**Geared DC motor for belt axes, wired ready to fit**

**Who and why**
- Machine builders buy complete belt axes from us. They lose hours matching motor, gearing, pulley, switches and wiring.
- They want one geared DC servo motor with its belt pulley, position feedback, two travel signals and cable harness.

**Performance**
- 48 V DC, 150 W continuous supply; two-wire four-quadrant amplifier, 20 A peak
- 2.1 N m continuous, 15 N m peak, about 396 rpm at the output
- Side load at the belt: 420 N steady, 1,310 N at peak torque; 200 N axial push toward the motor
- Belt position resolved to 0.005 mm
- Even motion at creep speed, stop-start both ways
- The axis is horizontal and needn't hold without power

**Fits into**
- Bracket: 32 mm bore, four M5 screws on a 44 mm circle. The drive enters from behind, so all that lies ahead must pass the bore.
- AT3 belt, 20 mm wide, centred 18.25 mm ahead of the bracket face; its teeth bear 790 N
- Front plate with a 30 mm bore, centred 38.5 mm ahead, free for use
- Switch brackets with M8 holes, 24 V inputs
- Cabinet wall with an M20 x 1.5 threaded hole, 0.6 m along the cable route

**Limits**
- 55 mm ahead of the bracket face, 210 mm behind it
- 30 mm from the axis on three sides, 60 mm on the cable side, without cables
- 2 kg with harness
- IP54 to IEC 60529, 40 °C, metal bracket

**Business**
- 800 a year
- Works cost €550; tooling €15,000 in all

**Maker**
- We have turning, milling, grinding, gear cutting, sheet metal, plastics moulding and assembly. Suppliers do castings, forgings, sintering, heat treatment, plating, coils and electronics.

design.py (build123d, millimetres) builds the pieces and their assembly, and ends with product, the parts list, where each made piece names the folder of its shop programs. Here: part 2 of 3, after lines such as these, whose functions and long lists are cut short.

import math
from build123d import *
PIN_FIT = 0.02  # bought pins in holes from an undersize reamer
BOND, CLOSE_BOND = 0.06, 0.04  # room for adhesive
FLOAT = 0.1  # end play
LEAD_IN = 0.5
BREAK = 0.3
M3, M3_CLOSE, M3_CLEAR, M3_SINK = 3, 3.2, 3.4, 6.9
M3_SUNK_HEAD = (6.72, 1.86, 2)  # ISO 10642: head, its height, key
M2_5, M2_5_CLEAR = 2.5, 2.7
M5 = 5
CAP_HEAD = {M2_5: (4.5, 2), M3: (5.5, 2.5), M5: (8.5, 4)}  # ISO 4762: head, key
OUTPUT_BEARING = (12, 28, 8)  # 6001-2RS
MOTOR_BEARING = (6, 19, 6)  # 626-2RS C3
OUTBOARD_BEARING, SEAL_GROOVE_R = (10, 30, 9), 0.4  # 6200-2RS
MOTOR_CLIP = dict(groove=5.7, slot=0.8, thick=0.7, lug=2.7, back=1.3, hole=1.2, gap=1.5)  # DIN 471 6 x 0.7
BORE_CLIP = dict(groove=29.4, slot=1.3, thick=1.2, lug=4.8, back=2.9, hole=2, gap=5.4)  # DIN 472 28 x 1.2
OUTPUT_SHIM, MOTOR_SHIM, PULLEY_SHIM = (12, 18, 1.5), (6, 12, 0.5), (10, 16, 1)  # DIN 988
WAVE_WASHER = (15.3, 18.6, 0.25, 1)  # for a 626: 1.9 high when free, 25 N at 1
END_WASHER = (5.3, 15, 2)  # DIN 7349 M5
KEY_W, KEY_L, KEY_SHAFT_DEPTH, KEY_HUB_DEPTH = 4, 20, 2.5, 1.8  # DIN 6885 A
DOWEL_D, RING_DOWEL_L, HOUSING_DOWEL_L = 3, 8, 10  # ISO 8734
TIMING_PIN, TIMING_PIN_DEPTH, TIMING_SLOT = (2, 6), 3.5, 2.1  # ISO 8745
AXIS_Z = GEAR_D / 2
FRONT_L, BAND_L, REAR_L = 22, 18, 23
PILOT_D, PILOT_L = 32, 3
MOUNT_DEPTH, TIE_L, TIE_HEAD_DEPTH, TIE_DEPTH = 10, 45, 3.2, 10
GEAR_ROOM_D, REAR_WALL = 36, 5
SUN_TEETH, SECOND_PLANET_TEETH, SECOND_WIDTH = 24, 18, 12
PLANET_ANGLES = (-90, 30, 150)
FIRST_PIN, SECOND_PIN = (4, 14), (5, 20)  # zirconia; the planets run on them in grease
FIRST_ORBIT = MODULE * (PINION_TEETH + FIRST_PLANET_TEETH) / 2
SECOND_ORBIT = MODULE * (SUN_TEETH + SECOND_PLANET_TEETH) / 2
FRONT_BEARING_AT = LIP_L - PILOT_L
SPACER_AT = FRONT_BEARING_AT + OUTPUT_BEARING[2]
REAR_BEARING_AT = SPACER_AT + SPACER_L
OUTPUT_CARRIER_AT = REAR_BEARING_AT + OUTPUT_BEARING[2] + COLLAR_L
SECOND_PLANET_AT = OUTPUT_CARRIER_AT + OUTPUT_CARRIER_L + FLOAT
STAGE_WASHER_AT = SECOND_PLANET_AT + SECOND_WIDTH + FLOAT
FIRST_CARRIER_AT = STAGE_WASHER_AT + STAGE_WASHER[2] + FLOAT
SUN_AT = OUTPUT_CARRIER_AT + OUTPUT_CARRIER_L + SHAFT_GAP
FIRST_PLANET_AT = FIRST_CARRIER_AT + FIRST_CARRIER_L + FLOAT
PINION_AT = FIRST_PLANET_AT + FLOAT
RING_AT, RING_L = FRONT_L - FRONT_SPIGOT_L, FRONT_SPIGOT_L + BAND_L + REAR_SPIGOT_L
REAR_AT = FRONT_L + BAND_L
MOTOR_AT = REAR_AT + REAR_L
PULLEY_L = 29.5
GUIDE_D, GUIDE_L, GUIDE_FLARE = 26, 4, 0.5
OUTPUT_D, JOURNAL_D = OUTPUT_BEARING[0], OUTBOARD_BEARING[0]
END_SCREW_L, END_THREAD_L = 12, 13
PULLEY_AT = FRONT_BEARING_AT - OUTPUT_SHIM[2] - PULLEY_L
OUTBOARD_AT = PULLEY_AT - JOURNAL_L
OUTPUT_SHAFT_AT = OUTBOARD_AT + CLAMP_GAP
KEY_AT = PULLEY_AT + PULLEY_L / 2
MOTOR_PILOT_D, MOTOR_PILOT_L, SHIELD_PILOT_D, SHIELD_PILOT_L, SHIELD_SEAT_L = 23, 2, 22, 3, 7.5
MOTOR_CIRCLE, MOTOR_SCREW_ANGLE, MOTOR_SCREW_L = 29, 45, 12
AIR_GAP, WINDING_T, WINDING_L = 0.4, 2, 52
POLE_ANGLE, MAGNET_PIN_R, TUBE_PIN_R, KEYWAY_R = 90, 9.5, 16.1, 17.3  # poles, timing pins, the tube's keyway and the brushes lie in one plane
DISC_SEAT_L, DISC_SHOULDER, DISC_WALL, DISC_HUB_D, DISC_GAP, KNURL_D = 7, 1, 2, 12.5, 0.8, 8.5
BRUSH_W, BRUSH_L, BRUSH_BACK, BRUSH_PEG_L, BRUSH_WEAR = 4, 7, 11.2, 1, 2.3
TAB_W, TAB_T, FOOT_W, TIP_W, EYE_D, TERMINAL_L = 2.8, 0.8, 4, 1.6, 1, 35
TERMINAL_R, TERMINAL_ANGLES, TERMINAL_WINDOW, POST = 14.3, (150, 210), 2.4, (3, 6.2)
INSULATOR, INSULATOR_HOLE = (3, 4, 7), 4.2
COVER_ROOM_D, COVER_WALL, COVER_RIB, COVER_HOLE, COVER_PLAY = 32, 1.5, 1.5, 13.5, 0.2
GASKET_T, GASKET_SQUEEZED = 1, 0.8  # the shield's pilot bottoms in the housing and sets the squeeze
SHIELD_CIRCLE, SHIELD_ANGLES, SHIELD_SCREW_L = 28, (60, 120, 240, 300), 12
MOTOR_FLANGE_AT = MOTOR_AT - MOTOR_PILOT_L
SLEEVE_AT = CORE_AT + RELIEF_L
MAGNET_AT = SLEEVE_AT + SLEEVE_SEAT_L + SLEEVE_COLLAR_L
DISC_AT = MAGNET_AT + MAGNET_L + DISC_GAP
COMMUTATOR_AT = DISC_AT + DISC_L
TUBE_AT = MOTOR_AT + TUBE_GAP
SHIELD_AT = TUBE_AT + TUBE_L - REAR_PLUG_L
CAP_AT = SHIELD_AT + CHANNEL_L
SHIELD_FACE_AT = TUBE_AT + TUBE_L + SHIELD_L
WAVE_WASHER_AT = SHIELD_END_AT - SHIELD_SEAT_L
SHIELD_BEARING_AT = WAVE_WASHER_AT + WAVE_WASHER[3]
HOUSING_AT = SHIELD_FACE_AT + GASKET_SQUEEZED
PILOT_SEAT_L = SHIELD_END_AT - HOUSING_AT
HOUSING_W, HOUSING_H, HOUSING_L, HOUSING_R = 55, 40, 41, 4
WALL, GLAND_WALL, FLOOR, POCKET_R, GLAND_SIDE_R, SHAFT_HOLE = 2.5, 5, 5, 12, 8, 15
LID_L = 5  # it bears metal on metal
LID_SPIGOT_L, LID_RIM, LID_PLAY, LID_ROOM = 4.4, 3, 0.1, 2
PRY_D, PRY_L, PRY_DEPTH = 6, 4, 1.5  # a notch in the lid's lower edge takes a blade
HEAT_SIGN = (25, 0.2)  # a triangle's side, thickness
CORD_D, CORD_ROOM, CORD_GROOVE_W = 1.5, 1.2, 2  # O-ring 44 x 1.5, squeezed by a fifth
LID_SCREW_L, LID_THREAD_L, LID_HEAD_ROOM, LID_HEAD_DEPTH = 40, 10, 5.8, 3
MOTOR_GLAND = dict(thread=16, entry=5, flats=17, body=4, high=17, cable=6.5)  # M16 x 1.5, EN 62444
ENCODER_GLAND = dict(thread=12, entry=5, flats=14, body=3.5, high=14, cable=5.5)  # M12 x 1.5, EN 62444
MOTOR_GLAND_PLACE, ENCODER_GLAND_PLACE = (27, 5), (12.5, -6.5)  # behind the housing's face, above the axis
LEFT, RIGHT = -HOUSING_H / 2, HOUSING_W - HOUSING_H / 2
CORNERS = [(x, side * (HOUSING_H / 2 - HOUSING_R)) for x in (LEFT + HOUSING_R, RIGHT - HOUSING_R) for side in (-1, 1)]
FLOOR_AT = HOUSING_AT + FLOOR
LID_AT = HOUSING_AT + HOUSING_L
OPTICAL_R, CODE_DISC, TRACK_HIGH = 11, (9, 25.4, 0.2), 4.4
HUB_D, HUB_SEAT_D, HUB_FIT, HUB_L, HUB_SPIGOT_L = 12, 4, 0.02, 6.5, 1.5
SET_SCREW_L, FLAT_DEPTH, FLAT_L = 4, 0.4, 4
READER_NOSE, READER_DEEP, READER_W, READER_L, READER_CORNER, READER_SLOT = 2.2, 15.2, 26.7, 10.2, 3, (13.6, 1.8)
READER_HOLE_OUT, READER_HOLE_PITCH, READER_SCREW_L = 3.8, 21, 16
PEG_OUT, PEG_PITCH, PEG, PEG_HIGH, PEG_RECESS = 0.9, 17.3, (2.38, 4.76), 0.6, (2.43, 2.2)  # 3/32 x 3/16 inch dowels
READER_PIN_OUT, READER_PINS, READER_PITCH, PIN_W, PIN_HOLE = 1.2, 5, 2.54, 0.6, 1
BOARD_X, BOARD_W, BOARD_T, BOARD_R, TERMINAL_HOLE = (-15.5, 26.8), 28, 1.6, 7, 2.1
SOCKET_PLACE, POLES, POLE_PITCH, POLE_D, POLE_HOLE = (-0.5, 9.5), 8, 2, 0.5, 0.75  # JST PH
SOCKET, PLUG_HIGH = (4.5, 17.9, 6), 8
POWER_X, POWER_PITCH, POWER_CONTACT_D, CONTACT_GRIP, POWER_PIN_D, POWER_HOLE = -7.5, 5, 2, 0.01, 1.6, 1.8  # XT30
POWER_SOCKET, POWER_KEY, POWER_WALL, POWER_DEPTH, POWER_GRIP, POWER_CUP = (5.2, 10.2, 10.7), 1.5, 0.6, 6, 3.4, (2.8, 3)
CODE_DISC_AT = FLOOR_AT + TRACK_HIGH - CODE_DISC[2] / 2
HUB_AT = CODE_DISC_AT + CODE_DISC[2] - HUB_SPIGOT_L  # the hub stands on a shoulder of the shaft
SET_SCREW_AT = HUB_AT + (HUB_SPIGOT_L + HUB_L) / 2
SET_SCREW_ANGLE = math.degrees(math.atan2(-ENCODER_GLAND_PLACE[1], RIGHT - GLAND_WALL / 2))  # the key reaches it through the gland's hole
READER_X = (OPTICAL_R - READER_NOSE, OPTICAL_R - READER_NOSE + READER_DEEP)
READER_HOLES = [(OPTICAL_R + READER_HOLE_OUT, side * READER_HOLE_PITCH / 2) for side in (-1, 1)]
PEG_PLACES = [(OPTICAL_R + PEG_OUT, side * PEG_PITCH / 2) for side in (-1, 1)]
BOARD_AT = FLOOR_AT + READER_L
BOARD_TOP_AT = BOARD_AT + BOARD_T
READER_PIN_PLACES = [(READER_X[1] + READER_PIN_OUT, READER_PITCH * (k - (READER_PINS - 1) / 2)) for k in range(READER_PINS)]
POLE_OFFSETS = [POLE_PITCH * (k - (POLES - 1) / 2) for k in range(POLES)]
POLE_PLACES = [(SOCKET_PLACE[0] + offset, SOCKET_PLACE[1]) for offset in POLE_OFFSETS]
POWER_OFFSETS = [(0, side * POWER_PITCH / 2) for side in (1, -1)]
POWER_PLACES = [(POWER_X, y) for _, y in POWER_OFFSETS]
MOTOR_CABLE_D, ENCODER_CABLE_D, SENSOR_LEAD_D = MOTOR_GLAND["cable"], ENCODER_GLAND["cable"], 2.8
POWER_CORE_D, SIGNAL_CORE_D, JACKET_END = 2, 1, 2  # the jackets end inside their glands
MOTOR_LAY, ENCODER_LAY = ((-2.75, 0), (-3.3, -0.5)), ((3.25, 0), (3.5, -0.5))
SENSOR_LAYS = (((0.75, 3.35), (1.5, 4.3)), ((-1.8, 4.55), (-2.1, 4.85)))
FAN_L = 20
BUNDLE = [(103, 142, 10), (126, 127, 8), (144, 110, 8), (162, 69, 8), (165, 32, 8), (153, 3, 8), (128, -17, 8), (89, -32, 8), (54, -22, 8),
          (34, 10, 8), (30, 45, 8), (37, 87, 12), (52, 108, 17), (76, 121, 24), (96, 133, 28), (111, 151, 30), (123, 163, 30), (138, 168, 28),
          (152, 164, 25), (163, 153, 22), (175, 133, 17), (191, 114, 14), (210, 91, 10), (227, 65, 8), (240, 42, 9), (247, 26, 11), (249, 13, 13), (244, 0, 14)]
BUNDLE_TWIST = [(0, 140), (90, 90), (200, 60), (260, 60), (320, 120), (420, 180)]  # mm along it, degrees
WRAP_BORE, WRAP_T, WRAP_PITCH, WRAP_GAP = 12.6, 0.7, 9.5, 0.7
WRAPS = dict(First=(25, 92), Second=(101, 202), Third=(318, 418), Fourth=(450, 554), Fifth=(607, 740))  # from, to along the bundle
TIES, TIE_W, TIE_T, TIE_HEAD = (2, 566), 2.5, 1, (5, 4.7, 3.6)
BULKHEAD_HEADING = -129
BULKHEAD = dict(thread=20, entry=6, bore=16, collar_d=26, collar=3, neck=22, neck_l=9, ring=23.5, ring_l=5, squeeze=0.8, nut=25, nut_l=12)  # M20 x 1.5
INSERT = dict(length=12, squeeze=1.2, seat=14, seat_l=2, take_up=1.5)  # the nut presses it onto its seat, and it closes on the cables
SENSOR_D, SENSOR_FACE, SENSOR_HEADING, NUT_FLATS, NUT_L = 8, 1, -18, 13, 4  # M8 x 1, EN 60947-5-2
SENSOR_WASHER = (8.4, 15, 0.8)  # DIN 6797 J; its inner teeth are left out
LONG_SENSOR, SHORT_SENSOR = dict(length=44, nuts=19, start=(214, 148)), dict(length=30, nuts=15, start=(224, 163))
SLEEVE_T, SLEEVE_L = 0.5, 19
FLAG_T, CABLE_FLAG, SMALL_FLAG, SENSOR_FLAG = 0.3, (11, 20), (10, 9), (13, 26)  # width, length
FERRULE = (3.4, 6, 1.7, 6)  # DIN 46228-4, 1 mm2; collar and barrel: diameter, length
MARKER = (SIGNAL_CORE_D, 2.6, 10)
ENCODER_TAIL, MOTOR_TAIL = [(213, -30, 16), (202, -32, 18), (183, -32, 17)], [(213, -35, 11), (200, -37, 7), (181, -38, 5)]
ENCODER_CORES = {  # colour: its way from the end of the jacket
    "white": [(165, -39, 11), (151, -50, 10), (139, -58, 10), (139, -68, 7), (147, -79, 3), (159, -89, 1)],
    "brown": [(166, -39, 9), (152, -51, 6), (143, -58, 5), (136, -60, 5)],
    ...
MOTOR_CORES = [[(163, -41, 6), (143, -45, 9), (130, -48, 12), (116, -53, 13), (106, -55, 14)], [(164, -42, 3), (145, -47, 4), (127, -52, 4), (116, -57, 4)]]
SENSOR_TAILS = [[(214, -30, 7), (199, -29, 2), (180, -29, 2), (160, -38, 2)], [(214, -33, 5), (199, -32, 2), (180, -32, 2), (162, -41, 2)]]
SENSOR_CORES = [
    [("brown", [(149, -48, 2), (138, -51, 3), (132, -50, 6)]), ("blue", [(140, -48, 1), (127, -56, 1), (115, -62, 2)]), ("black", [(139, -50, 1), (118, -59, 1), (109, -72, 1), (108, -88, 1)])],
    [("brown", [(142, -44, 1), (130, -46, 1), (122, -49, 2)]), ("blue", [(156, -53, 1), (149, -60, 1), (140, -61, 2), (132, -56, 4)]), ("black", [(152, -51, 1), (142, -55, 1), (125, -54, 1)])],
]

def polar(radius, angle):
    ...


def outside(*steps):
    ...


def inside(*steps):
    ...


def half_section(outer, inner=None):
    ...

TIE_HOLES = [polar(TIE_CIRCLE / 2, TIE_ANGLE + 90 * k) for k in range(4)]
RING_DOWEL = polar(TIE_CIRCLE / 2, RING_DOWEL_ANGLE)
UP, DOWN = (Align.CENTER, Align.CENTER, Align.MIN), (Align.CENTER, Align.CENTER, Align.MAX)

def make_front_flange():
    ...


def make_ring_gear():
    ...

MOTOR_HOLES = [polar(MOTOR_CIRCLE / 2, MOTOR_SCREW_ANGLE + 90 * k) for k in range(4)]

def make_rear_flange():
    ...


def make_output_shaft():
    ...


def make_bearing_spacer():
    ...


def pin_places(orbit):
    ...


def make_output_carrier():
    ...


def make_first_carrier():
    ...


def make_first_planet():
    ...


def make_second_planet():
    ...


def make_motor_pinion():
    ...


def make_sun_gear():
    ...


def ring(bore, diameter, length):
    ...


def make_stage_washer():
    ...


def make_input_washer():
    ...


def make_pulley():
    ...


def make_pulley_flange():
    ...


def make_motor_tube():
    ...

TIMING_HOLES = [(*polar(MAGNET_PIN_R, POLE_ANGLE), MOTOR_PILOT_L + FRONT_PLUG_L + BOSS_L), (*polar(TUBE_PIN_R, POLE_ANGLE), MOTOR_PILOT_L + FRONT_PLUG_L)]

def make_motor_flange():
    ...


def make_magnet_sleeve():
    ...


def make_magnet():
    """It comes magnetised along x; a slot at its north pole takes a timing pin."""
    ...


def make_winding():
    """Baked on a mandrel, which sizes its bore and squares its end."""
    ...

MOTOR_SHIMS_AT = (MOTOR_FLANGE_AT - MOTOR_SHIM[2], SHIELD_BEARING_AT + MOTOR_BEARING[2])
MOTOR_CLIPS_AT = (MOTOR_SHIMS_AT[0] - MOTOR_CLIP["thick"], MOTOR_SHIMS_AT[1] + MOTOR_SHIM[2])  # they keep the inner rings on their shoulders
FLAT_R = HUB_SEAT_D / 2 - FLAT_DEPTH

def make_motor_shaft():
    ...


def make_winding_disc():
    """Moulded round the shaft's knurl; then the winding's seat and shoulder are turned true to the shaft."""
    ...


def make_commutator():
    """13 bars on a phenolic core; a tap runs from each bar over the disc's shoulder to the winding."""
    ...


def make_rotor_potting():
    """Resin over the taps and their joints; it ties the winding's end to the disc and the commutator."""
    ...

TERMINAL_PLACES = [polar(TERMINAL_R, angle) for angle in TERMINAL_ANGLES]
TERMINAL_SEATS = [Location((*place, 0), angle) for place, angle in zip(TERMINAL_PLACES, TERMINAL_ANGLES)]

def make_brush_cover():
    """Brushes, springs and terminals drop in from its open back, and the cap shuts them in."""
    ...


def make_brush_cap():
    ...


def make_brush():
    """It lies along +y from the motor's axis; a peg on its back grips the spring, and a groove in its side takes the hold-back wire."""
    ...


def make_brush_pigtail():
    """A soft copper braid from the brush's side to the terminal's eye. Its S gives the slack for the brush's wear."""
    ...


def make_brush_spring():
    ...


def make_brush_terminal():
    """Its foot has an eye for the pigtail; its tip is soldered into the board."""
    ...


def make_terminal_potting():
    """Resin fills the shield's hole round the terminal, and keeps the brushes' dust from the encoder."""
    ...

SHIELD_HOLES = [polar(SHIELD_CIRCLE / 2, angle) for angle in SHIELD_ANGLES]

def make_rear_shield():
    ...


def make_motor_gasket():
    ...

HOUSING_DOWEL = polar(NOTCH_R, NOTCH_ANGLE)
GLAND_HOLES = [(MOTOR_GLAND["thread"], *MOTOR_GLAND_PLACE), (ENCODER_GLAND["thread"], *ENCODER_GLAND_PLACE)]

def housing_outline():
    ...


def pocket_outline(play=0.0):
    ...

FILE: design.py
def make_housing():
    with BuildPart() as housing:
        extrude(housing_outline(), HOUSING_L)
        chamfer(housing.edges().filter_by(Plane.XY), BREAK)
        with BuildSketch(Plane.XY.offset(FLOOR)):
            add(pocket_outline())
        extrude(amount=HOUSING_L, mode=Mode.SUBTRACT)
        chamfer(housing.faces().sort_by(Axis.Z)[-1].inner_wires()[0].edges(), LEAD_IN)
        Hole(SHAFT_HOLE / 2)
        Cylinder(SHIELD_PILOT_D / 2, PILOT_SEAT_L, align=UP, mode=Mode.SUBTRACT)
        Cone(SHIELD_PILOT_D / 2 + BREAK, SHIELD_PILOT_D / 2, BREAK, align=UP, mode=Mode.SUBTRACT)
        with Locations(*[(x, y, FLOOR) for x, y in SHIELD_HOLES]):
            Hole(M3_CLOSE / 2, FLOOR)
            Cone(0, M3_SINK / 2, M3_SINK / 2, align=DOWN, mode=Mode.SUBTRACT)
        for places, size in ((TERMINAL_PLACES, INSULATOR_HOLE), ([HOUSING_DOWEL], DOWEL_D - PIN_FIT), (READER_HOLES, M2_5), (PEG_PLACES, PEG[0] - PIN_FIT)):
            with Locations(*places):
                Cylinder(size / 2, FLOOR, align=UP, mode=Mode.SUBTRACT)
        with Locations(*CORNERS):
            Hole(M3 / 2)
        with Locations(*[(x, y, HOUSING_L) for x, y in CORNERS]):
            Hole(M3_CLOSE / 2, HOUSING_L - LID_THREAD_L)
        for thread, behind, above in GLAND_HOLES:
            with Locations(Plane((RIGHT, -above, behind), z_dir=(1, 0, 0))):
                Hole(thread / 2, 2 * GLAND_WALL)
    return housing.part


PRY_Y = (HOUSING_H + PRY_D) / 2 - PRY_DEPTH


def make_lid():
    with BuildPart() as lid:
        extrude(housing_outline(), LID_L)
        chamfer(lid.faces().sort_by(Axis.Z)[-1].edges(), LEAD_IN)
        chamfer(lid.faces().sort_by(Axis.Z)[0].edges(), BREAK)
        with BuildSketch():
            add(pocket_outline(LID_PLAY))
            add(pocket_outline(LID_RIM), mode=Mode.SUBTRACT)
        extrude(amount=-LID_SPIGOT_L)
        chamfer(lid.faces().sort_by(Axis.Z)[0].edges(), BREAK)
        with BuildSketch(Plane.XY.offset(-LID_SPIGOT_L / 2)):
            add(pocket_outline())
            add(pocket_outline(CORD_ROOM), mode=Mode.SUBTRACT)
        extrude(amount=CORD_GROOVE_W / 2, both=True, mode=Mode.SUBTRACT)
        extrude(pocket_outline(LID_RIM), LID_ROOM, dir=(0, 0, 1), mode=Mode.SUBTRACT)
        with BuildSketch():
            with Locations(((LEFT + RIGHT) / 2, PRY_Y)):
                SlotCenterToCenter(PRY_L, PRY_D)
        extrude(amount=PRY_DEPTH, mode=Mode.SUBTRACT)
        with Locations(*[(x, y, LID_L) for x, y in CORNERS]):
            CounterBoreHole(M3_CLOSE / 2, LID_HEAD_ROOM / 2, LID_HEAD_DEPTH, LID_L)
    return lid.part


def make_lid_seal():
    """A round O-ring, as it lies in the lid's groove."""
    path = pocket_outline(CORD_ROOM - CORD_D / 2).wire()
    with BuildPart() as seal:
        with BuildSketch(Plane(path @ 0, z_dir=path % 0)):
            Circle(CORD_D / 2)
        sweep(path=path)
    return seal.part


def make_heat_sign():
    side, thick = HEAT_SIGN
    with BuildPart() as sign:  # its print is left out
        with BuildSketch():
            RegularPolygon(side / math.sqrt(3), 3)
        extrude(amount=thick)
    return sign.part


# Encoder

HUB_OUT = outside((CODE_DISC[0] - BOND, HUB_SPIGOT_L, BREAK, 0), (HUB_D, HUB_L - HUB_SPIGOT_L, 0, BREAK))
HUB_IN = inside((HUB_SEAT_D, HUB_L, BREAK, BREAK))


def make_disc_hub():
    with BuildPart() as hub:
        revolve(half_section(HUB_OUT, HUB_IN), Axis.Z)
        with Locations(Plane((HUB_D / 2, 0, SET_SCREW_AT - HUB_AT), z_dir=(1, 0, 0))):
            Hole(M3 / 2, HUB_D / 2)
    return hub.part


def make_code_disc():
    return ring(*CODE_DISC)  # its 500 etched slots are left out


def make_reader():
    """A fork with the LED in one arm and the detector in the other; it is drawn about the motor's axis."""
    with BuildPart() as reader:
        with Locations((READER_X[0], 0, 0)):
            Box(READER_DEEP, READER_W, READER_L, align=(Align.MIN, Align.CENTER, Align.MIN))
        chamfer(reader.edges().filter_by(Axis.Z).group_by(Axis.X)[-1], READER_CORNER)
        with Locations((0, 0, TRACK_HIGH)):
            Cylinder(*READER_SLOT, mode=Mode.SUBTRACT)
        with Locations(*READER_HOLES):
            Hole(M2_5_CLEAR / 2)
        with Locations(*PEG_PLACES):
            Cylinder(PEG_RECESS[0] / 2, PEG_RECESS[1], align=UP, mode=Mode.SUBTRACT)
        with Locations(*[(x, y, READER_L / 2) for x, y in READER_PIN_PLACES]):
            Box(READER_PIN_OUT, PIN_W, PIN_W, align=(Align.MAX, Align.CENTER, Align.MIN))
            Box(PIN_W, PIN_W, READER_L / 2 + BOARD_T + 1, align=UP)
    return reader.part


def make_encoder_board():
    with BuildPart() as board:
        with BuildSketch():
            with Locations((sum(BOARD_X) / 2, 0)):
                RectangleRounded(BOARD_X[1] - BOARD_X[0], BOARD_W, BOARD_R)
        extrude(amount=BOARD_T)
        for places, size in ((READER_HOLES, M2_5_CLEAR), (READER_PIN_PLACES, PIN_HOLE), (POLE_PLACES, POLE_HOLE), (POWER_PLACES, POWER_HOLE), (TERMINAL_PLACES, TERMINAL_HOLE)):
            with Locations(*places):
                Hole(size / 2)
    return board.part


def socket_room(play):
    """The plug's outline, with the rib that keys it."""
    with BuildSketch() as room:
        Rectangle(SOCKET[0] - 1 - play, SOCKET[1] - 1 - play)
        Rectangle(SOCKET[0] / 2, SOCKET[1] / 2 - play, align=(Align.MAX, Align.CENTER))
    return room.sketch


def make_board_socket():
    with BuildPart() as socket:
        Box(*SOCKET, align=UP)
        with BuildSketch(Plane.XY.offset(SOCKET[2] / 4)):
            add(socket_room(0))
        extrude(amount=SOCKET[2], mode=Mode.SUBTRACT)
        with Locations(*[(0, y) for y in POLE_OFFSETS]):
            Cylinder(POLE_D / 2, 2 * BOARD_T, align=DOWN)
    return socket.part


def make_encoder_plug():
    with BuildPart() as plug:
        with BuildSketch(Plane.XY.offset(SOCKET[2] / 4)):
            add(socket_room(FLOAT))
        extrude(amount=PLUG_HIGH - SOCKET[2] / 4)
        with Locations((0, 0, SOCKET[2])):
            Box(SOCKET[0], SOCKET[1], PLUG_HIGH - SOCKET[2], align=UP)
        with Locations(*[(0, y, PLUG_HIGH) for y in POLE_OFFSETS]):
            Hole(SIGNAL_CORE_D / 2 + FLOAT, PLUG_HIGH - SOCKET[2])
    return plug.part


def power_outline(inset=0.0):
    """Two cut corners key it."""
    with BuildSketch() as outline:
        Rectangle(POWER_SOCKET[0] - 2 * inset, POWER_SOCKET[1] - 2 * inset)
        chamfer(outline.vertices().group_by(Axis.Y)[-1], POWER_KEY - inset / 2)
    return outline.sketch


def make_motor_socket():
    with BuildPart() as socket:
        extrude(power_outline(), POWER_SOCKET[2])
        with BuildSketch(Plane.XY.offset(POWER_SOCKET[2])):
            add(power_outline(POWER_WALL))
        extrude(amount=-POWER_DEPTH, mode=Mode.SUBTRACT)
        with Locations(*POWER_OFFSETS):
            Cylinder(POWER_PIN_D / 2, 2 * BOARD_T, align=DOWN)
            Cylinder((POWER_CONTACT_D + CONTACT_GRIP) / 2, POWER_SOCKET[2] - LEAD_IN, align=UP)  # sprung split pins, drawn solid
    return socket.part


def make_motor_plug():
    """Its z starts at the socket's mouth; two solder cups take the motor cable's cores."""
    with BuildPart() as plug:
        extrude(power_outline(), POWER_GRIP)
        extrude(power_outline(POWER_WALL + FLOAT / 2), -POWER_DEPTH)
        with Locations(*POWER_OFFSETS):
            Hole(POWER_CONTACT_D / 2, POWER_DEPTH)
        with Locations(*[(x, y, POWER_GRIP) for x, y in POWER_OFFSETS]):
            Cylinder(POWER_CUP[0] / 2, POWER_CUP[1], align=UP)
            Cylinder(POWER_CORE_D / 2, POWER_CUP[1], align=UP, mode=Mode.SUBTRACT)
    return plug.part


# Standard parts

def race_diameters(bore, diameter):
    return bore + 0.32 * (diameter - bore), diameter - 0.18 * (diameter - bore)


def inner_ring(bore, diameter, width):
    with BuildPart() as race:
        revolve(half_section(outside((race_diameters(bore, diameter)[0], width, 0, 0)), inside((bore, width, BREAK, BREAK))), Axis.Z)
    return race.part


def outer_ring(bore, diameter, width, with_seals=True):
    small, large = race_diameters(bore, diameter)
    steps = [(large, BREAK, 0, 0), (small + FLOAT, width - 2 * BREAK, 0, 0), (large, BREAK, 0, 0)] if with_seals else [(large, width, 0, 0)]
    with BuildPart() as race:
        revolve(half_section(outside((diameter, width, BREAK, BREAK)), inside(*steps)), Axis.Z)
    return race.part


def make_outboard_seals():
    small, large = race_diameters(*OUTBOARD_BEARING[:2])
    width = OUTBOARD_BEARING[2] - 2 * BREAK
    with BuildPart() as seals:
        add(ring(small + FLOAT, large, width))  # both seals, balls and cage as one ring
        with Locations((0, 0, 0), (0, 0, width)):
            Torus((small + large) / 4, SEAL_GROOVE_R, mode=Mode.SUBTRACT)
    return seals.part


def make_wave_washer():
    bore, diameter, thick, high = WAVE_WASHER
    rims = [Edge.make_spline([(*polar(d / 2, a), (high - thick) * math.cos(math.radians(1.5 * a)) ** 2) for a in range(0, 360, 10)], periodic=True) for d in (bore, diameter)]
    with BuildPart() as washer:
        extrude(Face.make_surface_from_curves(*rims), thick, dir=(0, 0, 1))
    return washer.part


def cap_screw(size, length):
    head, key = CAP_HEAD[size]
    with BuildPart() as screw:
        Cylinder(size / 2, length, align=DOWN)
        Cylinder(head / 2, size, align=UP)
        ends = screw.edges().filter_by(GeomType.CIRCLE).sort_by(Axis.Z)
        chamfer([ends[0], ends[-1]], size / 10)
        with BuildSketch(Plane.XY.offset(size)):
            RegularPolygon(key / 2, 6, major_radius=False)
        extrude(amount=-0.55 * size, mode=Mode.SUBTRACT)
    return screw.part


def make_housing_screw():
    head, sink, key = M3_SUNK_HEAD
    with BuildPart() as screw:
        Cylinder(M3 / 2, SHIELD_SCREW_L, align=DOWN)
        chamfer(screw.edges().sort_by(Axis.Z)[0], BREAK)
        Cone(M3 / 2, head / 2, sink, align=DOWN)
        with BuildSketch():
            RegularPolygon(key / 2, 6, major_radius=False)
        extrude(amount=-0.7 * sink, mode=Mode.SUBTRACT)
    return screw.part


def make_set_screw():
    with BuildPart() as screw:
        Cylinder(M3 / 2, SET_SCREW_L, align=DOWN)
        chamfer(screw.edges().sort_by(Axis.Z)[0], BREAK)
        with BuildSketch():
            RegularPolygon(M3 / 4, 6, major_radius=False)
        extrude(amount=-0.4 * M3, mode=Mode.SUBTRACT)
    return screw.part


def dowel(diameter, length):
    with BuildPart() as pin:
        Cylinder(diameter / 2, length, align=UP)
        chamfer(pin.edges().filter_by(GeomType.CIRCLE), diameter / 10)
    return pin.part


def make_key():
    with BuildPart() as key:
        with BuildSketch():
            SlotOverall(KEY_L, KEY_W)
        extrude(amount=KEY_W)
        chamfer(key.edges().group_by(Axis.Z)[0] + key.edges().group_by(Axis.Z)[-1], KEY_W / 20)
    return key.part


def circlip(groove, slot, thick, lug, back, hole, gap, outward=1):
    """outward: 1 on a shaft, -1 in a bore. The ring thins toward its two lugs."""
    seat = groove / 2
    eye_r = seat + outward * (lug - hole)
    spread = math.degrees(math.asin((gap / 2 + hole) / eye_r))
    with BuildPart() as clip:
        with BuildSketch():
            Circle(seat + lug if outward > 0 else seat)
            Circle(seat if outward > 0 else seat - lug, mode=Mode.SUBTRACT)
            with BuildSketch(mode=Mode.INTERSECT):
                if outward < 0:
                    Circle(groove)
                with Locations((0, outward * 0.2 * back)):
                    Circle(seat + outward * 0.8 * back, mode=Mode.ADD if outward > 0 else Mode.SUBTRACT)
                Rectangle(gap + 4 * hole, groove + lug, align=(Align.CENTER, Align.MAX))
            Rectangle(gap, groove + lug, align=(Align.CENTER, Align.MAX), mode=Mode.SUBTRACT)
            with Locations(*[polar(eye_r, side * spread - 90) for side in (-1, 1)]):
                Circle(hole / 2, mode=Mode.SUBTRACT)
        extrude(amount=thick)
    return clip.part


def hexagon(flats, length):
    with BuildPart() as nut:
        Cylinder(0.58 * flats, length, align=UP)
        chamfer(nut.edges().filter_by(GeomType.CIRCLE), 0.07 * flats)
        with BuildSketch():
            RegularPolygon(flats / 2, 6, major_radius=False)
        extrude(amount=length, mode=Mode.INTERSECT)
    return nut.part


def gland_body(thread, entry, flats, body, high, cable):
    with BuildPart() as gland:  # the O-ring sunk in the hexagon's face is left out
        add(hexagon(flats, body))
        Cylinder(thread / 2, entry, align=DOWN)
        chamfer(gland.edges().sort_by(Axis.Z)[0], LEAD_IN)
        Cylinder(flats / 2 - 1.5, high - 3, align=UP)
        Hole(cable / 2 + LEAD_IN)
        with Locations((0, 0, body)):
            Cylinder(flats / 2 - 2.5, high, align=UP, mode=Mode.SUBTRACT)
    return gland.part


def gland_seal(thread, entry, flats, body, high, cable):
    return ring(cable, flats - 5, high - body - 1)


def gland_nut(thread, entry, flats, body, high, cable):
    with BuildPart() as nut:
        Cylinder(flats / 2 - FLOAT, high - body - 1, align=UP)
        fillet(nut.edges().sort_by(Axis.Z)[-1], 2)
        add(hexagon(flats, high - body - 3))
        Hole(cable / 2 + LEAD_IN)
        Cylinder(flats / 2 - 1.5, high - body - 2, align=UP, mode=Mode.SUBTRACT)
    return nut.part


# Harness. The bulkhead fitting's z runs with the cables, from the mouth of its nut.

BULKHEAD_L = sum(BULKHEAD[k] for k in ("nut_l", "ring_l", "neck_l", "collar", "entry"))
BULKHEAD_WAY = Vector(*polar(1, BULKHEAD_HEADING), 0)
CENTRE_LINE = Spline(*BUNDLE, tangents=[Vector(0.8, -0.55, -0.2).normalized(), BULKHEAD_WAY], tangent_scalars=(1, 1))
BUNDLE_L = CENTRE_LINE.length


def section_at(along):
    """The bundle's section, so many mm from its start; the sensor leads lie on its +y."""
    part = min(along / BUNDLE_L, 1)
    way = CENTRE_LINE % part
    twist = BUNDLE_TWIST[-1][1]
    for (a, first), (b, second) in zip(BUNDLE_TWIST, BUNDLE_TWIST[1:]):
        if a <= along < b:
            twist = first + (second - first) * (1 - math.cos(math.pi * (along - a) / (b - a))) / 2
    left = Vector(0, 0, 1).cross(way).normalized()
    up, aside = polar(1, twist)
    y_dir = way.cross(left) * up + left * aside
    return Plane(CENTRE_LINE @ part + way * max(along - BUNDLE_L, 0), x_dir=y_dir.cross(way), z_dir=way)


def spiral_wrap(start, end):
    """A flat band wound round the bundle, about the point where it starts."""
    band, origin = WRAP_PITCH - WRAP_GAP, section_at(start).origin
    turns = (end - start - band) / WRAP_PITCH
    count = math.ceil(turns * 10)
    corners = [(WRAP_BORE / 2, 0), (WRAP_BORE / 2 + WRAP_T, 0), (WRAP_BORE / 2 + WRAP_T, band), (WRAP_BORE / 2, band)]
    rails = [[section_at(start + ahead + WRAP_PITCH * turns * k / count).from_local_coords(polar(r, 360 * turns * k / count)) - origin for k in range(count + 1)] for r, ahead in corners]
    edges = [Edge.make_spline(rail, parameters=list(range(count + 1))) for rail in rails]
    sides = [Face.make_surface_from_curves(a, b) for a, b in zip(edges, edges[1:] + edges[:1])]
    ends = [Face.make_surface_from_curves(Edge.make_line(rails[0][k], rails[1][k]), Edge.make_line(rails[3][k], rails[2][k])) for k in (0, -1)]
    with BuildPart() as wrap:
        add(Solid(Shell(sides + ends)).fix())
    return wrap.part


def make_cable_tie():
    with BuildPart() as tie:
        with BuildSketch():
            SlotOverall(MOTOR_CABLE_D + ENCODER_CABLE_D + 2 * (TIE_T + BREAK), WRAP_BORE - 1 + 2 * TIE_T)
            SlotOverall(MOTOR_CABLE_D + ENCODER_CABLE_D + 2 * BREAK, WRAP_BORE - 1, mode=Mode.SUBTRACT)
        extrude(amount=TIE_W / 2, both=True)
        with Locations((-(MOTOR_CABLE_D + ENCODER_CABLE_D) / 2 - BREAK, 0, 0)):
            Box(TIE_HEAD[2], TIE_HEAD[0], TIE_HEAD[1], align=(Align.MAX, Align.CENTER, Align.CENTER))
    return tie.part


NUT_SHOULDER_Z = BULKHEAD["nut_l"] / 4
INSERT_Z = NUT_SHOULDER_Z - INSERT["squeeze"]


def make_bulkhead_body():
    b = BULKHEAD
    neck_z, mouth_z = b["nut_l"] + b["ring_l"], NUT_SHOULDER_Z + INSERT["take_up"]
    with BuildPart() as body:
        with Locations((0, 0, mouth_z)):
            Cylinder(b["thread"] / 2, BULKHEAD_L - mouth_z, align=UP)
        chamfer(body.edges().filter_by(GeomType.CIRCLE), LEAD_IN)
        with Locations((0, 0, neck_z)):
            Cylinder(b["neck"] / 2, b["neck_l"], align=UP)
        with Locations((0, 0, neck_z + b["neck_l"])):
            Cylinder(b["collar_d"] / 2, b["collar"], align=UP)
        chamfer(body.edges().filter_by(GeomType.CIRCLE).sort_by(SortBy.RADIUS)[-2:], LEAD_IN)
        Hole(b["bore"] / 2)
        with Locations((0, 0, INSERT_Z + INSERT["length"])):
            add(ring(INSERT["seat"], b["bore"], INSERT["seat_l"]))
    return body.part


def make_bulkhead_insert():
    with BuildPart() as insert:
        with BuildSketch():
            Circle(BULKHEAD["bore"] / 2)
            for lay, d in ((MOTOR_LAY, MOTOR_CABLE_D), (ENCODER_LAY, ENCODER_CABLE_D), *((lay, SENSOR_LEAD_D) for lay in SENSOR_LAYS)):
                with Locations(lay[1]):
                    Circle(d / 2, mode=Mode.SUBTRACT)
        extrude(amount=INSERT["length"])
    return insert.part


def make_bulkhead_nut():
    b = BULKHEAD
    with BuildPart() as nut:
        add(hexagon(b["nut"], b["nut_l"]))
        Hole(INSERT["seat"] / 2)
        with Locations((0, 0, NUT_SHOULDER_Z)):
            Cylinder(b["thread"] / 2, b["nut_l"], align=UP, mode=Mode.SUBTRACT)
    return nut.part


def sensor(length):
    """The lead enters at z = 0; the sensing face is at the far end."""
    with BuildPart() as barrel:
        revolve(half_section(outside((SENSOR_D, length - SENSOR_FACE, LEAD_IN, LEAD_IN), (SENSOR_D - 2 * LEAD_IN - BREAK, SENSOR_FACE, 0, BREAK))), Axis.Z)
        Cylinder(SENSOR_LEAD_D / 2, SENSOR_LEAD_D, align=UP, mode=Mode.SUBTRACT)
    return barrel.part


def make_sensor_nut():
    with BuildPart() as nut:
        add(hexagon(NUT_FLATS, NUT_L))
        Hole(SENSOR_D / 2)
    return nut.part


def flag(diameter, width, length):
    """A label folded round a cable or barrel along z; its flag stands out along +x."""
    with BuildPart() as label:
        with BuildSketch():
            Circle(diameter / 2 + FLAG_T)
            Rectangle(diameter / 2 + length, 2 * FLAG_T, align=(Align.MIN, Align.CENTER))
            Circle(diameter / 2, mode=Mode.SUBTRACT)
        extrude(amount=width)
    return label.part


def make_ferrule():
    collar, collar_l, barrel, barrel_l = FERRULE
    with BuildPart() as ferrule:
        revolve(half_section(outside((collar, collar_l, 0, LEAD_IN), (barrel, barrel_l, 0, 0))), Axis.Z)
        Cylinder(POWER_CORE_D / 2, collar_l - 1, align=UP, mode=Mode.SUBTRACT)
    return ferrule.part


# Places

FRONT, BACK, SIDE, ABOVE = (0, -1, 0), (0, 1, 0), (1, 0, 0), (0, 0, 1)


def point(behind, x=0.0, y=0.0):
    """A point of the drive, from x and y in a piece's section."""
    return Vector(x, behind, AXIS_Z - y)


def at(behind, x=0.0, y=0.0, turn=0.0):
    return Location(point(behind, x, y), (-90, 0, turn))


def facing_front(behind, x=0.0, y=0.0):
    return Location(point(behind, x, y), (90, 0, 0))


def gland_place(place, out=0.0):
    return Plane(point(HOUSING_AT + place[0], RIGHT + out, -place[1]), x_dir=(0, 1, 0), z_dir=(1, 0, 0))


def on_line(a, b, along=0.0, toward=(0, 0, 1)):
    """A place on the line from a to b, its x as near to toward as it can be."""
    way = (Vector(b) - Vector(a)).normalized()
    return Plane(Vector(a) + way * along, x_dir=Vector(toward) - way * way.dot(Vector(toward)), z_dir=way)


def sensor_place(which, along=0.0, lean=0.0):
    start = Vector(*which["start"], NUT_FLATS / math.sqrt(3))
    across, high = polar(1, lean)
    return on_line(start, start + Vector(*polar(1, SENSOR_HEADING), 0), along, (*polar(across, SENSOR_HEADING + 90), high))


def stations(points, first=None, last=None, step=10):
    """(point, direction) every step along a smooth run through the points."""
    ways = [Vector(first or Vector(points[1]) - Vector(points[0])).normalized(), Vector(last or Vector(points[-1]) - Vector(points[-2])).normalized()]
    run = Spline(*points, tangents=ways, tangent_scalars=(1, 1))
    count = math.ceil(run.length / step)
    return [(run @ (k / count), run % (k / count)) for k in range(count + 1)]


def in_bundle(lay, start=0.0):
    """Stations of one cable of the bundle, on to the neck of the bulkhead fitting."""
    count = math.ceil((BUNDLE_L - start) / 10)
    spots = [start + (BUNDLE_L - start) * k / count for k in range(count + 1)] + [BUNDLE_L + BULKHEAD["nut_l"] + BULKHEAD["ring_l"]]

    def place(along):
        fanned = min(max(1 - (BUNDLE_L - along) / FAN_L, 0), 1)
        return section_at(along).from_local_coords(Vector(lay[0]) + (Vector(lay[1]) - Vector(lay[0])) * math.sin(fanned * math.pi / 2) ** 2)

    return [(place(along), (place(along + 1) - place(along)).normalized()) for along in spots]


def jacket(place, lay, tail):
    inner, mouth, bundle = gland_place(place, JACKET_END - GLAND_WALL), gland_place(place, MOTOR_GLAND["high"]), in_bundle(lay)
    straight = Vector(tail[-1]) - Vector(tail[-2])
    return [(inner.origin, inner.z_dir), *stations([mouth.origin, bundle[0][0]], mouth.z_dir, bundle[0][1])[:-1], *bundle[:-1],
            *stations([bundle[-1][0], *tail[:-1]], bundle[-1][1], straight), (Vector(tail[-1]), straight.normalized())]


def sensor_lead(which, branch, lay, tail):
    barrel, bundle = sensor_place(which), in_bundle(lay, WRAPS["Second"][0])
    return [*stations([barrel.origin, *branch, bundle[0][0]], -barrel.z_dir, bundle[0][1])[:-1], *bundle[:-1], *stations([bundle[-1][0], *tail], bundle[-1][1])]


def loose_core(tail, way, offset=(0, 0)):
    end = on_line(tail[-1], Vector(tail[-1]) * 2 - Vector(tail[-2]))
    return stations([end.from_local_coords(offset), *way], end.z_dir, step=6)


def run_on(run, length):
    """Takes a core straight on into its ferrule or marker, and gives that one's place."""
    end, way = run[-1]
    run.append((end + way * length, way))
    return on_line(end, end + way)


def quarter_turn(corner, way_in, way_out, radius):
    """The two stations of a bend that rounds a corner."""
    return [(corner - Vector(way_in) * radius, way_in), (corner + Vector(way_out) * radius, way_out)]


def encoder_core(k):
    """From the plug, in an arch of its own over the board, down past its edge and into the jacket."""
    (x, y), top, radius = POLE_PLACES[k], BOARD_TOP_AT + PLUG_HIGH, 3 * SIGNAL_CORE_D
    entry = gland_place(ENCODER_GLAND_PLACE, JACKET_END - GLAND_WALL)
    end = entry.from_local_coords(polar(1.7, 360 * k / POLES))
    low, lane = AXIS_Z - end.Z, (BOARD_X[1] + RIGHT - GLAND_WALL) / 2 - FLOAT + 0.4 * (end.Y - entry.origin.Y)
    arch = top + radius + (POLES - k) * (SIGNAL_CORE_D + FLOAT)
    return [(point(top, x, y), BACK), *quarter_turn(point(arch, x, y), BACK, SIDE, radius), *quarter_turn(point(arch, lane, low), SIDE, FRONT, radius),
            *quarter_turn(point(end.Y, lane, low), FRONT, SIDE, end.X - lane)]

def motor_core(x, y):
    """From a cup of the motor plug, in an arch under the lid, into the jacket."""
    top, radius = BOARD_TOP_AT + POWER_SOCKET[2] + POWER_GRIP + POWER_CUP[1], 3 * POWER_CORE_D
    end = gland_place(MOTOR_GLAND_PLACE, JACKET_END - GLAND_WALL).from_local_coords((0, -math.copysign(POWER_CORE_D / 2, y)))
    return [(point(top - POWER_CUP[1], x, y), BACK), *quarter_turn(point(top + radius, x, y), BACK, SIDE, radius), (end - Vector(SIDE) * JACKET_END, SIDE), (end, SIDE)]


def cable(d, finish, through):
    return {"d": d, "finish": finish, "through": [["frame", [round(v, 2) for v in p], [round(v, 3) for v in way]] for p, way in through]}


def copies(name, count):
    return [f"{name}-{k + 1}" for k in range(count)]


if __name__ == "__main__":
    motor_tails = [loose_core(MOTOR_TAIL, way, (side * POWER_CORE_D / 2, 0)) for side, way in zip((1, -1), MOTOR_CORES)]
    encoder_tails = {colour: loose_core(ENCODER_TAIL, way, polar(1.7, 360 * k / POLES)) for k, (colour, way) in enumerate(ENCODER_CORES.items())}
    sensor_tails = [(colour, loose_core(tail, way, polar(0.7, 120 * k))) for tail, cores in zip(SENSOR_TAILS, SENSOR_CORES) for k, (colour, way) in enumerate(cores)]
    ferrule_places = [run_on(run, FERRULE[1] - 1) for run in motor_tails]
    marker_places = [run_on(run, MARKER[2]) for run in (encoder_tails["red"], sensor_tails[3][1], encoder_tails["brown"], sensor_tails[0][1])]
    bulkhead, brush_places = section_at(BUNDLE_L), [at(SHIELD_AT + BRUSH_L / 2) * Rot(flip, 0, 0) for flip in (0, 180)]
    upright = on_line(bulkhead.origin, bulkhead.origin + BULKHEAD_WAY, toward=BULKHEAD_WAY.cross(Vector(0, 0, 1))).location

    output_inner, output_outer = inner_ring(*OUTPUT_BEARING), outer_ring(*OUTPUT_BEARING)
    motor_inner, motor_outer = inner_ring(*MOTOR_BEARING), outer_ring(*MOTOR_BEARING)
    first_planet, second_planet, first_pin, second_pin = make_first_planet(), make_second_planet(), dowel(*FIRST_PIN), dowel(*SECOND_PIN)
    tie_screw, motor_screw, lid_screw = cap_screw(M3, TIE_L), cap_screw(M3, MOTOR_SCREW_L), cap_screw(M3, LID_SCREW_L)
    reader_screw, housing_screw, ring_dowel = cap_screw(M2_5, READER_SCREW_L), make_housing_screw(), dowel(DOWEL_D, RING_DOWEL_L)
    pulley_flange, motor_shim, motor_clip = make_pulley_flange(), ring(*MOTOR_SHIM), circlip(**MOTOR_CLIP)
    brush, pigtail, spring, terminal = make_brush(), make_brush_pigtail(), make_brush_spring(), make_brush_terminal()
    potting, insulator, timing_pin, peg = make_terminal_potting(), ring(*INSULATOR), dowel(*TIMING_PIN), dowel(*PEG)
    tie, sensor_nut, sensor_washer, ferrule, marker = make_cable_tie(), make_sensor_nut(), ring(*SENSOR_WASHER), make_ferrule(), ring(*MARKER)
    motor_bearings_at = (MOTOR_FLANGE_AT, SHIELD_BEARING_AT)

    assembly = Compound(children=[
        at(-PILOT_L) * make_front_flange(),  # Front flange-1
        at(RING_AT) * make_ring_gear(),  # Ring gear-1
        at(REAR_AT) * make_rear_flange(),  # Rear flange-1
        *[at(face - RING_DOWEL_L / 2, *RING_DOWEL) * ring_dowel for face in (FRONT_L, REAR_AT)],  # Ring dowel
        *[facing_front(TIE_HEAD_DEPTH, *hole) * tie_screw for hole in TIE_HOLES],  # Tie screw
        at(OUTPUT_SHAFT_AT) * make_output_shaft(),  # Output shaft-1
        *[at(place) * output_outer for place in (FRONT_BEARING_AT, REAR_BEARING_AT)],  # Output bearing outer ring
        *[at(place) * output_inner for place in (FRONT_BEARING_AT, REAR_BEARING_AT)],  # Output bearing inner ring
        at(SPACER_AT) * circlip(**BORE_CLIP, outward=-1),  # Bore circlip-1
        at(SPACER_AT) * make_bearing_spacer(),  # Bearing spacer-1
        at(FRONT_BEARING_AT - OUTPUT_SHIM[2]) * ring(*OUTPUT_SHIM),  # Output shim-1
        at(OUTPUT_CARRIER_AT) * make_output_carrier(),  # Output carrier-1
        *[at(OUTPUT_CARRIER_AT, *place) * second_pin for place in pin_places(SECOND_ORBIT)],  # Second planet pin
        *[at(SECOND_PLANET_AT, *polar(SECOND_ORBIT, angle), angle) * second_planet for angle in PLANET_ANGLES],  # Second planet
        at(STAGE_WASHER_AT) * make_stage_washer(),  # Stage washer-1
        at(SUN_AT, turn=PLANET_ANGLES[0] + 180 / SUN_TEETH) * make_sun_gear(),  # Sun gear-1
        at(FIRST_CARRIER_AT) * make_first_carrier(),  # First carrier-1
        *[at(FIRST_CARRIER_AT, *place) * first_pin for place in pin_places(FIRST_ORBIT)],  # First planet pin
        *[at(FIRST_PLANET_AT, *polar(FIRST_ORBIT, angle), angle) * first_planet for angle in PLANET_ANGLES],  # First planet
        at(RING_AT + RING_L) * make_input_washer(),  # Input washer-1
        at(PINION_AT, turn=PLANET_ANGLES[0]) * make_motor_pinion(),  # Motor pinion-1
        *[facing_front(MOTOR_AT - REAR_WALL, *hole) * motor_screw for hole in MOTOR_HOLES],  # Motor screw

        at(KEY_AT) * Plane((0, KEY_SHAFT_DEPTH - OUTPUT_D / 2, 0), x_dir=(0, 0, 1), z_dir=(0, -1, 0)).location * make_key(),  # Key-1
        at(PULLEY_AT, turn=-90) * make_pulley(),  # Pulley-1
        *[place * pulley_flange for place in (facing_front(PULLEY_AT + GUIDE_L), at(PULLEY_AT + PULLEY_L - GUIDE_L))],  # Pulley flange
        at(PULLEY_AT - PULLEY_SHIM[2]) * ring(*PULLEY_SHIM),  # Pulley shim-1
        at(OUTBOARD_AT) * inner_ring(*OUTBOARD_BEARING),  # Outboard bearing inner ring-1
        at(OUTBOARD_AT) * outer_ring(*OUTBOARD_BEARING, with_seals=False),  # Outboard bearing outer ring-1
        at(OUTBOARD_AT + BREAK) * make_outboard_seals(),  # Outboard bearing seals-1
        at(OUTBOARD_AT - END_WASHER[2]) * ring(*END_WASHER),  # End washer-1
        facing_front(OUTBOARD_AT - END_WASHER[2]) * cap_screw(M5, END_SCREW_L),  # End screw-1

        at(TUBE_AT, turn=POLE_ANGLE) * make_motor_tube(),  # Motor tube-1
        at(MOTOR_FLANGE_AT) * make_motor_flange(),  # Motor flange-1
        *[at(MOTOR_FLANGE_AT + z - TIMING_PIN_DEPTH, x, y) * timing_pin for x, y, z in TIMING_HOLES],  # Timing pin
        at(SLEEVE_AT) * make_magnet_sleeve(),  # Magnet sleeve-1
        at(MAGNET_AT, turn=POLE_ANGLE) * make_magnet(),  # Stator magnet-1
        at(PINION_AT, turn=SET_SCREW_ANGLE) * make_motor_shaft(),  # Motor shaft-1
        at(DISC_AT + DISC_SEAT_L - WINDING_L) * make_winding(),  # Rotor winding-1
        at(DISC_AT) * make_winding_disc(),  # Winding disc-1
        at(COMMUTATOR_AT) * make_commutator(),  # Commutator-1
        at(COMMUTATOR_AT) * make_rotor_potting(),  # Rotor potting-1
        *[at(place) * motor_outer for place in motor_bearings_at],  # Motor bearing outer ring
        *[at(place) * motor_inner for place in motor_bearings_at],  # Motor bearing inner ring
        *[at(place) * motor_shim for place in MOTOR_SHIMS_AT],  # Motor shim
        *[at(place) * motor_clip for place in MOTOR_CLIPS_AT],  # Motor circlip
        at(WAVE_WASHER_AT) * make_wave_washer(),  # Wave washer-1
        at(SHIELD_AT - COVER_WALL) * make_brush_cover(),  # Brush cover-1
        *[place * brush for place in brush_places],  # Brush
        *[place * pigtail for place in brush_places],  # Brush pigtail
        *[place * Location((0, BRUSH_BACK, 0), (-90, 0, 0)) * spring for place in brush_places],  # Brush spring
        *[at(SHIELD_AT, turn=angle - 90) * Location((0, TERMINAL_R + TAB_T / 2, 0), (90, 0, 0)) * terminal for angle in TERMINAL_ANGLES],  # Brush terminal
        at(CAP_AT) * make_brush_cap(),  # Brush cap-1
        *[at(CAP_AT + COVER_WALL) * seat * potting for seat in TERMINAL_SEATS],  # Terminal potting
        *[at(SHIELD_FACE_AT, *place) * insulator for place in TERMINAL_PLACES],  # Terminal sleeve
        at(SHIELD_AT) * make_rear_shield(),  # Rear shield-1

        at(HOUSING_AT - GASKET_T) * make_motor_gasket(),  # Motor gasket-1
        at(HOUSING_AT) * make_housing(),  # Housing-1
        Pos(point(HOUSING_AT + HOUSING_L / 2, (LEFT + RIGHT) / 2, -HOUSING_H / 2)) * make_heat_sign(),  # Heat sign-1
        at(FLOOR_AT - HOUSING_DOWEL_L, *HOUSING_DOWEL) * dowel(DOWEL_D, HOUSING_DOWEL_L),  # Housing dowel-1
        *[at(FLOOR_AT - (M3_SINK - M3_SUNK_HEAD[0]) / 2, *hole) * housing_screw for hole in SHIELD_HOLES],  # Housing screw
        at(HUB_AT, turn=SET_SCREW_ANGLE) * make_disc_hub(),  # Disc hub-1
        at(SET_SCREW_AT, turn=SET_SCREW_ANGLE) * Location((FLAT_R + SET_SCREW_L, 0, 0), (0, 90, 0)) * make_set_screw(),  # Set screw-1
        at(CODE_DISC_AT) * make_code_disc(),  # Code disc-1
        *[at(FLOOR_AT + PEG_HIGH - PEG[1], *place) * peg for place in PEG_PLACES],  # Reader dowel
        at(FLOOR_AT) * make_reader(),  # Optical reader-1
        at(BOARD_AT) * make_encoder_board(),  # Encoder board-1
        *[at(BOARD_TOP_AT, *hole) * reader_screw for hole in READER_HOLES],  # Reader screw
        at(BOARD_TOP_AT, *SOCKET_PLACE, -90) * make_board_socket(),  # Board socket-1
        at(BOARD_TOP_AT, *SOCKET_PLACE, -90) * make_encoder_plug(),  # Encoder plug-1
        at(BOARD_TOP_AT, POWER_X) * make_motor_socket(),  # Motor socket-1
        at(BOARD_TOP_AT + POWER_SOCKET[2], POWER_X) * make_motor_plug(),  # Motor plug-1
        at(LID_AT - LID_SPIGOT_L / 2) * make_lid_seal(),  # Lid seal-1
        at(LID_AT) * make_lid(),  # Lid-1
        *[at(LID_AT + LID_L - LID_HEAD_DEPTH, *corner) * lid_screw for corner in CORNERS],  # Lid screw
        gland_place(MOTOR_GLAND_PLACE).location * gland_body(**MOTOR_GLAND),  # Motor gland body-1
        gland_place(MOTOR_GLAND_PLACE, MOTOR_GLAND["body"]).location * gland_seal(**MOTOR_GLAND),  # Motor gland seal-1
        gland_place(MOTOR_GLAND_PLACE, MOTOR_GLAND["body"] + 1).location * gland_nut(**MOTOR_GLAND),  # Motor gland nut-1
        gland_place(ENCODER_GLAND_PLACE).location * gland_body(**ENCODER_GLAND),  # Encoder gland body-1
        gland_place(ENCODER_GLAND_PLACE, ENCODER_GLAND["body"]).location * gland_seal(**ENCODER_GLAND),  # Encoder gland seal-1
        gland_place(ENCODER_GLAND_PLACE, ENCODER_GLAND["body"] + 1).location * gland_nut(**ENCODER_GLAND),  # Encoder gland nut-1

        Pos(section_at(WRAPS["First"][0]).origin) * spiral_wrap(*WRAPS["First"]),  # First wrap-1
        Pos(section_at(WRAPS["Second"][0]).origin) * spiral_wrap(*WRAPS["Second"]),  # Second wrap-1
        Pos(section_at(WRAPS["Third"][0]).origin) * spiral_wrap(*WRAPS["Third"]),  # Third wrap-1
        Pos(section_at(WRAPS["Fourth"][0]).origin) * spiral_wrap(*WRAPS["Fourth"]),  # Fourth wrap-1
        Pos(section_at(WRAPS["Fifth"][0]).origin) * spiral_wrap(*WRAPS["Fifth"]),  # Fifth wrap-1
        *[section_at(along).location * tie for along in TIES],  # Cable tie
        upright * make_bulkhead_body(),  # Bulkhead body-1
        upright * Pos(0, 0, BULKHEAD["nut_l"] - BULKHEAD["squeeze"]) * ring(BULKHEAD["thread"], BULKHEAD["ring"], BULKHEAD["ring_l"] + BULKHEAD["squeeze"]),  # Bulkhead seal ring-1
        bulkhead.offset(INSERT_Z).location * make_bulkhead_insert(),  # Bulkhead insert-1
        upright * make_bulkhead_nut(),  # Bulkhead nut-1
        sensor_place(LONG_SENSOR).location * sensor(LONG_SENSOR["length"]),  # Home sensor-1
        sensor_place(SHORT_SENSOR).location * sensor(SHORT_SENSOR["length"]),  # Limit sensor-1
        *[sensor_place(which, which["nuts"] + k * (NUT_L + SENSOR_WASHER[2]), 90).location * sensor_nut for which in (LONG_SENSOR, SHORT_SENSOR) for k in (0, 1)],  # Sensor nut
        *[sensor_place(which, which["nuts"] + NUT_L).location * sensor_washer for which in (LONG_SENSOR, SHORT_SENSOR)],  # Sensor washer
        sensor_place(SHORT_SENSOR, 1, 45).location * flag(SENSOR_D, *SENSOR_FLAG),  # Sensor flag-1
        on_line(*ENCODER_TAIL[-2:]).location * ring(ENCODER_CABLE_D, ENCODER_CABLE_D + 2 * SLEEVE_T, SLEEVE_L),  # Encoder sleeve-1
        on_line(*MOTOR_TAIL[-2:]).location * ring(MOTOR_CABLE_D, MOTOR_CABLE_D + 2 * SLEEVE_T, SLEEVE_L),  # Motor sleeve-1
        on_line(*ENCODER_TAIL[:2], -2.5, toward=(0, 1, 0.5)).location * flag(ENCODER_CABLE_D + 1, *CABLE_FLAG),  # Encoder flag-1
        on_line(*MOTOR_TAIL[-2:], toward=(0, -1, -0.4)).location * flag(MOTOR_CABLE_D + 2 * SLEEVE_T, *SMALL_FLAG),  # Motor flag-1
        *[place.location * ferrule for place in ferrule_places],  # Ferrule
        *[place.location * marker for place in marker_places[:2]],  # Red marker
        *[place.location * marker for place in marker_places[2:]],  # Orange marker
    ])

    def made(name, material, finish, **more):
        return {name: {"folder": name.lower().replace(" ", "_"), "material": material, "finish": finish, **more}}

    def bought(name, sold_as, material, finish, grams, **more):
        return {name: {"bought": sold_as, "material": material, "finish": finish, "grams": grams, **more}}

    def male(d, pitch, start, end):
        return [{"male": True, "d": d, "pitch": pitch, "from": [0, 0, start], "to": [0, 0, end]}]

    def put(names, way, travel):
        return {"put": [names] if isinstance(names, str) else names, "from": list(way), "travel": travel}

    def limits(size, d, *places):
        return {"features": [{"at": [0, 0, z], "d": d, "size": size} for z in places]}

    ALUMINIUM, INSULATION = "aluminium 6061-T6", "PPS-GF40"
    TURNING_STEEL, GEAR_STEEL, ALLOY_STEEL = "free-cutting steel 11SMnPb30", "case-hardening steel 16MnCr5", "alloy steel 42CrMo4"
    RESIN, BRUSH = "epoxy potting resin, filled, class F", "copper-graphite brush 4 x 7 x 5.2 with pigtail"
    OUTPUT_BALLS, MOTOR_BALLS = "ball bearing 6001-2RS, sealed, 12 x 28 x 8", "ball bearing 626-2RS C3, sealed, 6 x 19 x 6"
    OUTBOARD = "ball bearing 6200-2RS, 10 x 30 x 9"
    GLANDS = {"Motor": "low brass cable gland M16 x 1.5 with O-ring, 17 across flats, 17 high, cable 5 to 9 mm, IP68",
              "Encoder": "low brass cable gland M12 x 1.5 with O-ring, 14 across flats, 14 high, cable 3 to 6.5 mm, IP68"}
    FITTING = "brass bulkhead cable gland M20 x 1.5 with multiple insert"
    ENCODER = "optical encoder HEDS-9140 with bent leads and code wheel 25.4, 500 lines, 3 channels, 5 V, to 100 C"
    NICKEL, PVC_GREY = "nickel-plated", "#a3a69c plastic"
    axis = {"at": list(point(0)), "axis": list(BACK)}
    sensor_way = tuple(sensor_place(LONG_SENSOR).z_dir)

    # Supply rails, all fused in the machine's controller, and led in by the tails behind the bulkhead fitting:
    #   48 V, 3.2 A (limited to 20 A for a second; with the belt to 11 A, and to 7.9 A in braking), four-quadrant amplifier -> motor cable, 2 x 1 mm2 -> keyed plug -> board -> brush terminals -> pigtails -> brushes -> commutator -> winding.
    #   24 V, 2 x 15 mA -> sensor leads, 3 x 0.14 mm2 -> home and limit sensor; their black cores return to two digital inputs.
    #   There is no brake. The machine's stop button cuts the amplifier's 48 V. The screen is earthed at the controller only.
    #   The rated torque holds with the gearhead on a metal bracket; the housing then stays under 85 C in a machine at 40 C. The amplifier's I2t limit guards the winding.
    product = {
        "name": "Geared DC servo drive with pulley and harness",
        "yearly": 800,
        "pieces": {
            **made("Front flange", ALUMINIUM, "aluminium"),
            **made("Ring gear", ALLOY_STEEL, "blackened steel"),
            **made("Rear flange", ALUMINIUM, "aluminium"),
            **made("Output shaft", "stainless steel 420", "stainless steel"),
            **made("Bearing spacer", TURNING_STEEL, "steel"),
            **made("Output carrier", ALLOY_STEEL, "steel"),
            **made("First carrier", ALLOY_STEEL, "steel"),
            **made("Second planet", GEAR_STEEL, "steel"),
            **made("First planet", GEAR_STEEL, "steel"),
            **made("Sun gear", GEAR_STEEL, "steel"),
            **made("Motor pinion", GEAR_STEEL, "steel"),
            **made("Stage washer", "spring steel", "steel"),
            **made("Input washer", "spring steel", "steel"),
            **made("Pulley", "aluminium 7075-T6", "#9c9588 hard anodised aluminium"),
            **made("Pulley flange", TURNING_STEEL, "blackened steel"),
            **made("Motor tube", "structural steel S355", "#1e1f21 black zinc steel", set=True),
            **made("Motor flange", ALUMINIUM, "aluminium"),
            **made("Magnet sleeve", TURNING_STEEL, "steel"),
            **made("Motor shaft", "stainless steel 420", "stainless steel"),
            **made("Winding disc", INSULATION, "ivory plastic"),
            **made("Brush cover", INSULATION, "black plastic"),
            **made("Brush cap", INSULATION, "black plastic"),
            **made("Brush spring", "spring steel", "steel"),
            **made("Brush terminal", "brass C260", "brass"),
            **made("Rear shield", ALUMINIUM, "#1e1f21 anodised aluminium"),
            **made("Motor gasket", "rubber NBR", "black rubber"),
            **made("Housing", ALUMINIUM, "aluminium"),
            **made("Lid", ALUMINIUM, "aluminium"),
            **made("Disc hub", ALUMINIUM, "aluminium"),
            **made("Encoder board", "FR4", "green"),
            "Tie screw": {"bought": f"ISO4762 M3x{TIE_L}", "finish": "zinc steel"},
            "Motor screw": {"bought": f"ISO4762 M3x{MOTOR_SCREW_L}"},
            "Lid screw": {"bought": f"ISO4762 M3x{LID_SCREW_L}", "finish": "zinc steel"},
            "Reader screw": {"bought": f"ISO4762 M2.5x{READER_SCREW_L}"},
            "End screw": {"bought": f"ISO4762 M5x{END_SCREW_L}", "finish": "zinc steel"},
            "Housing screw": {"bought": f"ISO10642 M3x{SHIELD_SCREW_L}"},
            "Set screw": {"bought": f"ISO4026 M3x{SET_SCREW_L}"},
            **bought("Output bearing outer ring", OUTPUT_BALLS, "bearing steel", "steel", 15),
            **bought("Output bearing inner ring", OUTPUT_BALLS, "bearing steel", "steel", 7),
            **bought("Motor bearing outer ring", MOTOR_BALLS, "bearing steel", "steel", 6),
            **bought("Motor bearing inner ring", MOTOR_BALLS, "bearing steel", "steel", 2.5),
            **bought("Outboard bearing inner ring", OUTBOARD, "bearing steel", "steel", 8),
            **bought("Outboard bearing outer ring", OUTBOARD, "bearing steel", "steel", 15),
            **bought("Outboard bearing seals", OUTBOARD, "balls, cage and seals", "#7a5a40 plastic", 8),
            **bought("End washer", "heavy washer DIN 7349 M5, 15 x 2, zinc steel", "mild steel", "zinc steel", 2.4),
            **bought("Key", "parallel key DIN6885 A 4 x 4 x 20, steel C45", "steel C45", "bright steel", 2.4),
            **bought("Bore circlip", "bore circlip DIN 472 28 x 1.2, groove 29.4 x 1.3", "spring steel", "blackened spring steel", 1.8, flexible=True),
            **bought("Motor circlip", "shaft circlip DIN 471 6 x 0.7, groove 5.7 x 0.8", "spring steel", "blackened spring steel", 0.1, flexible=True),
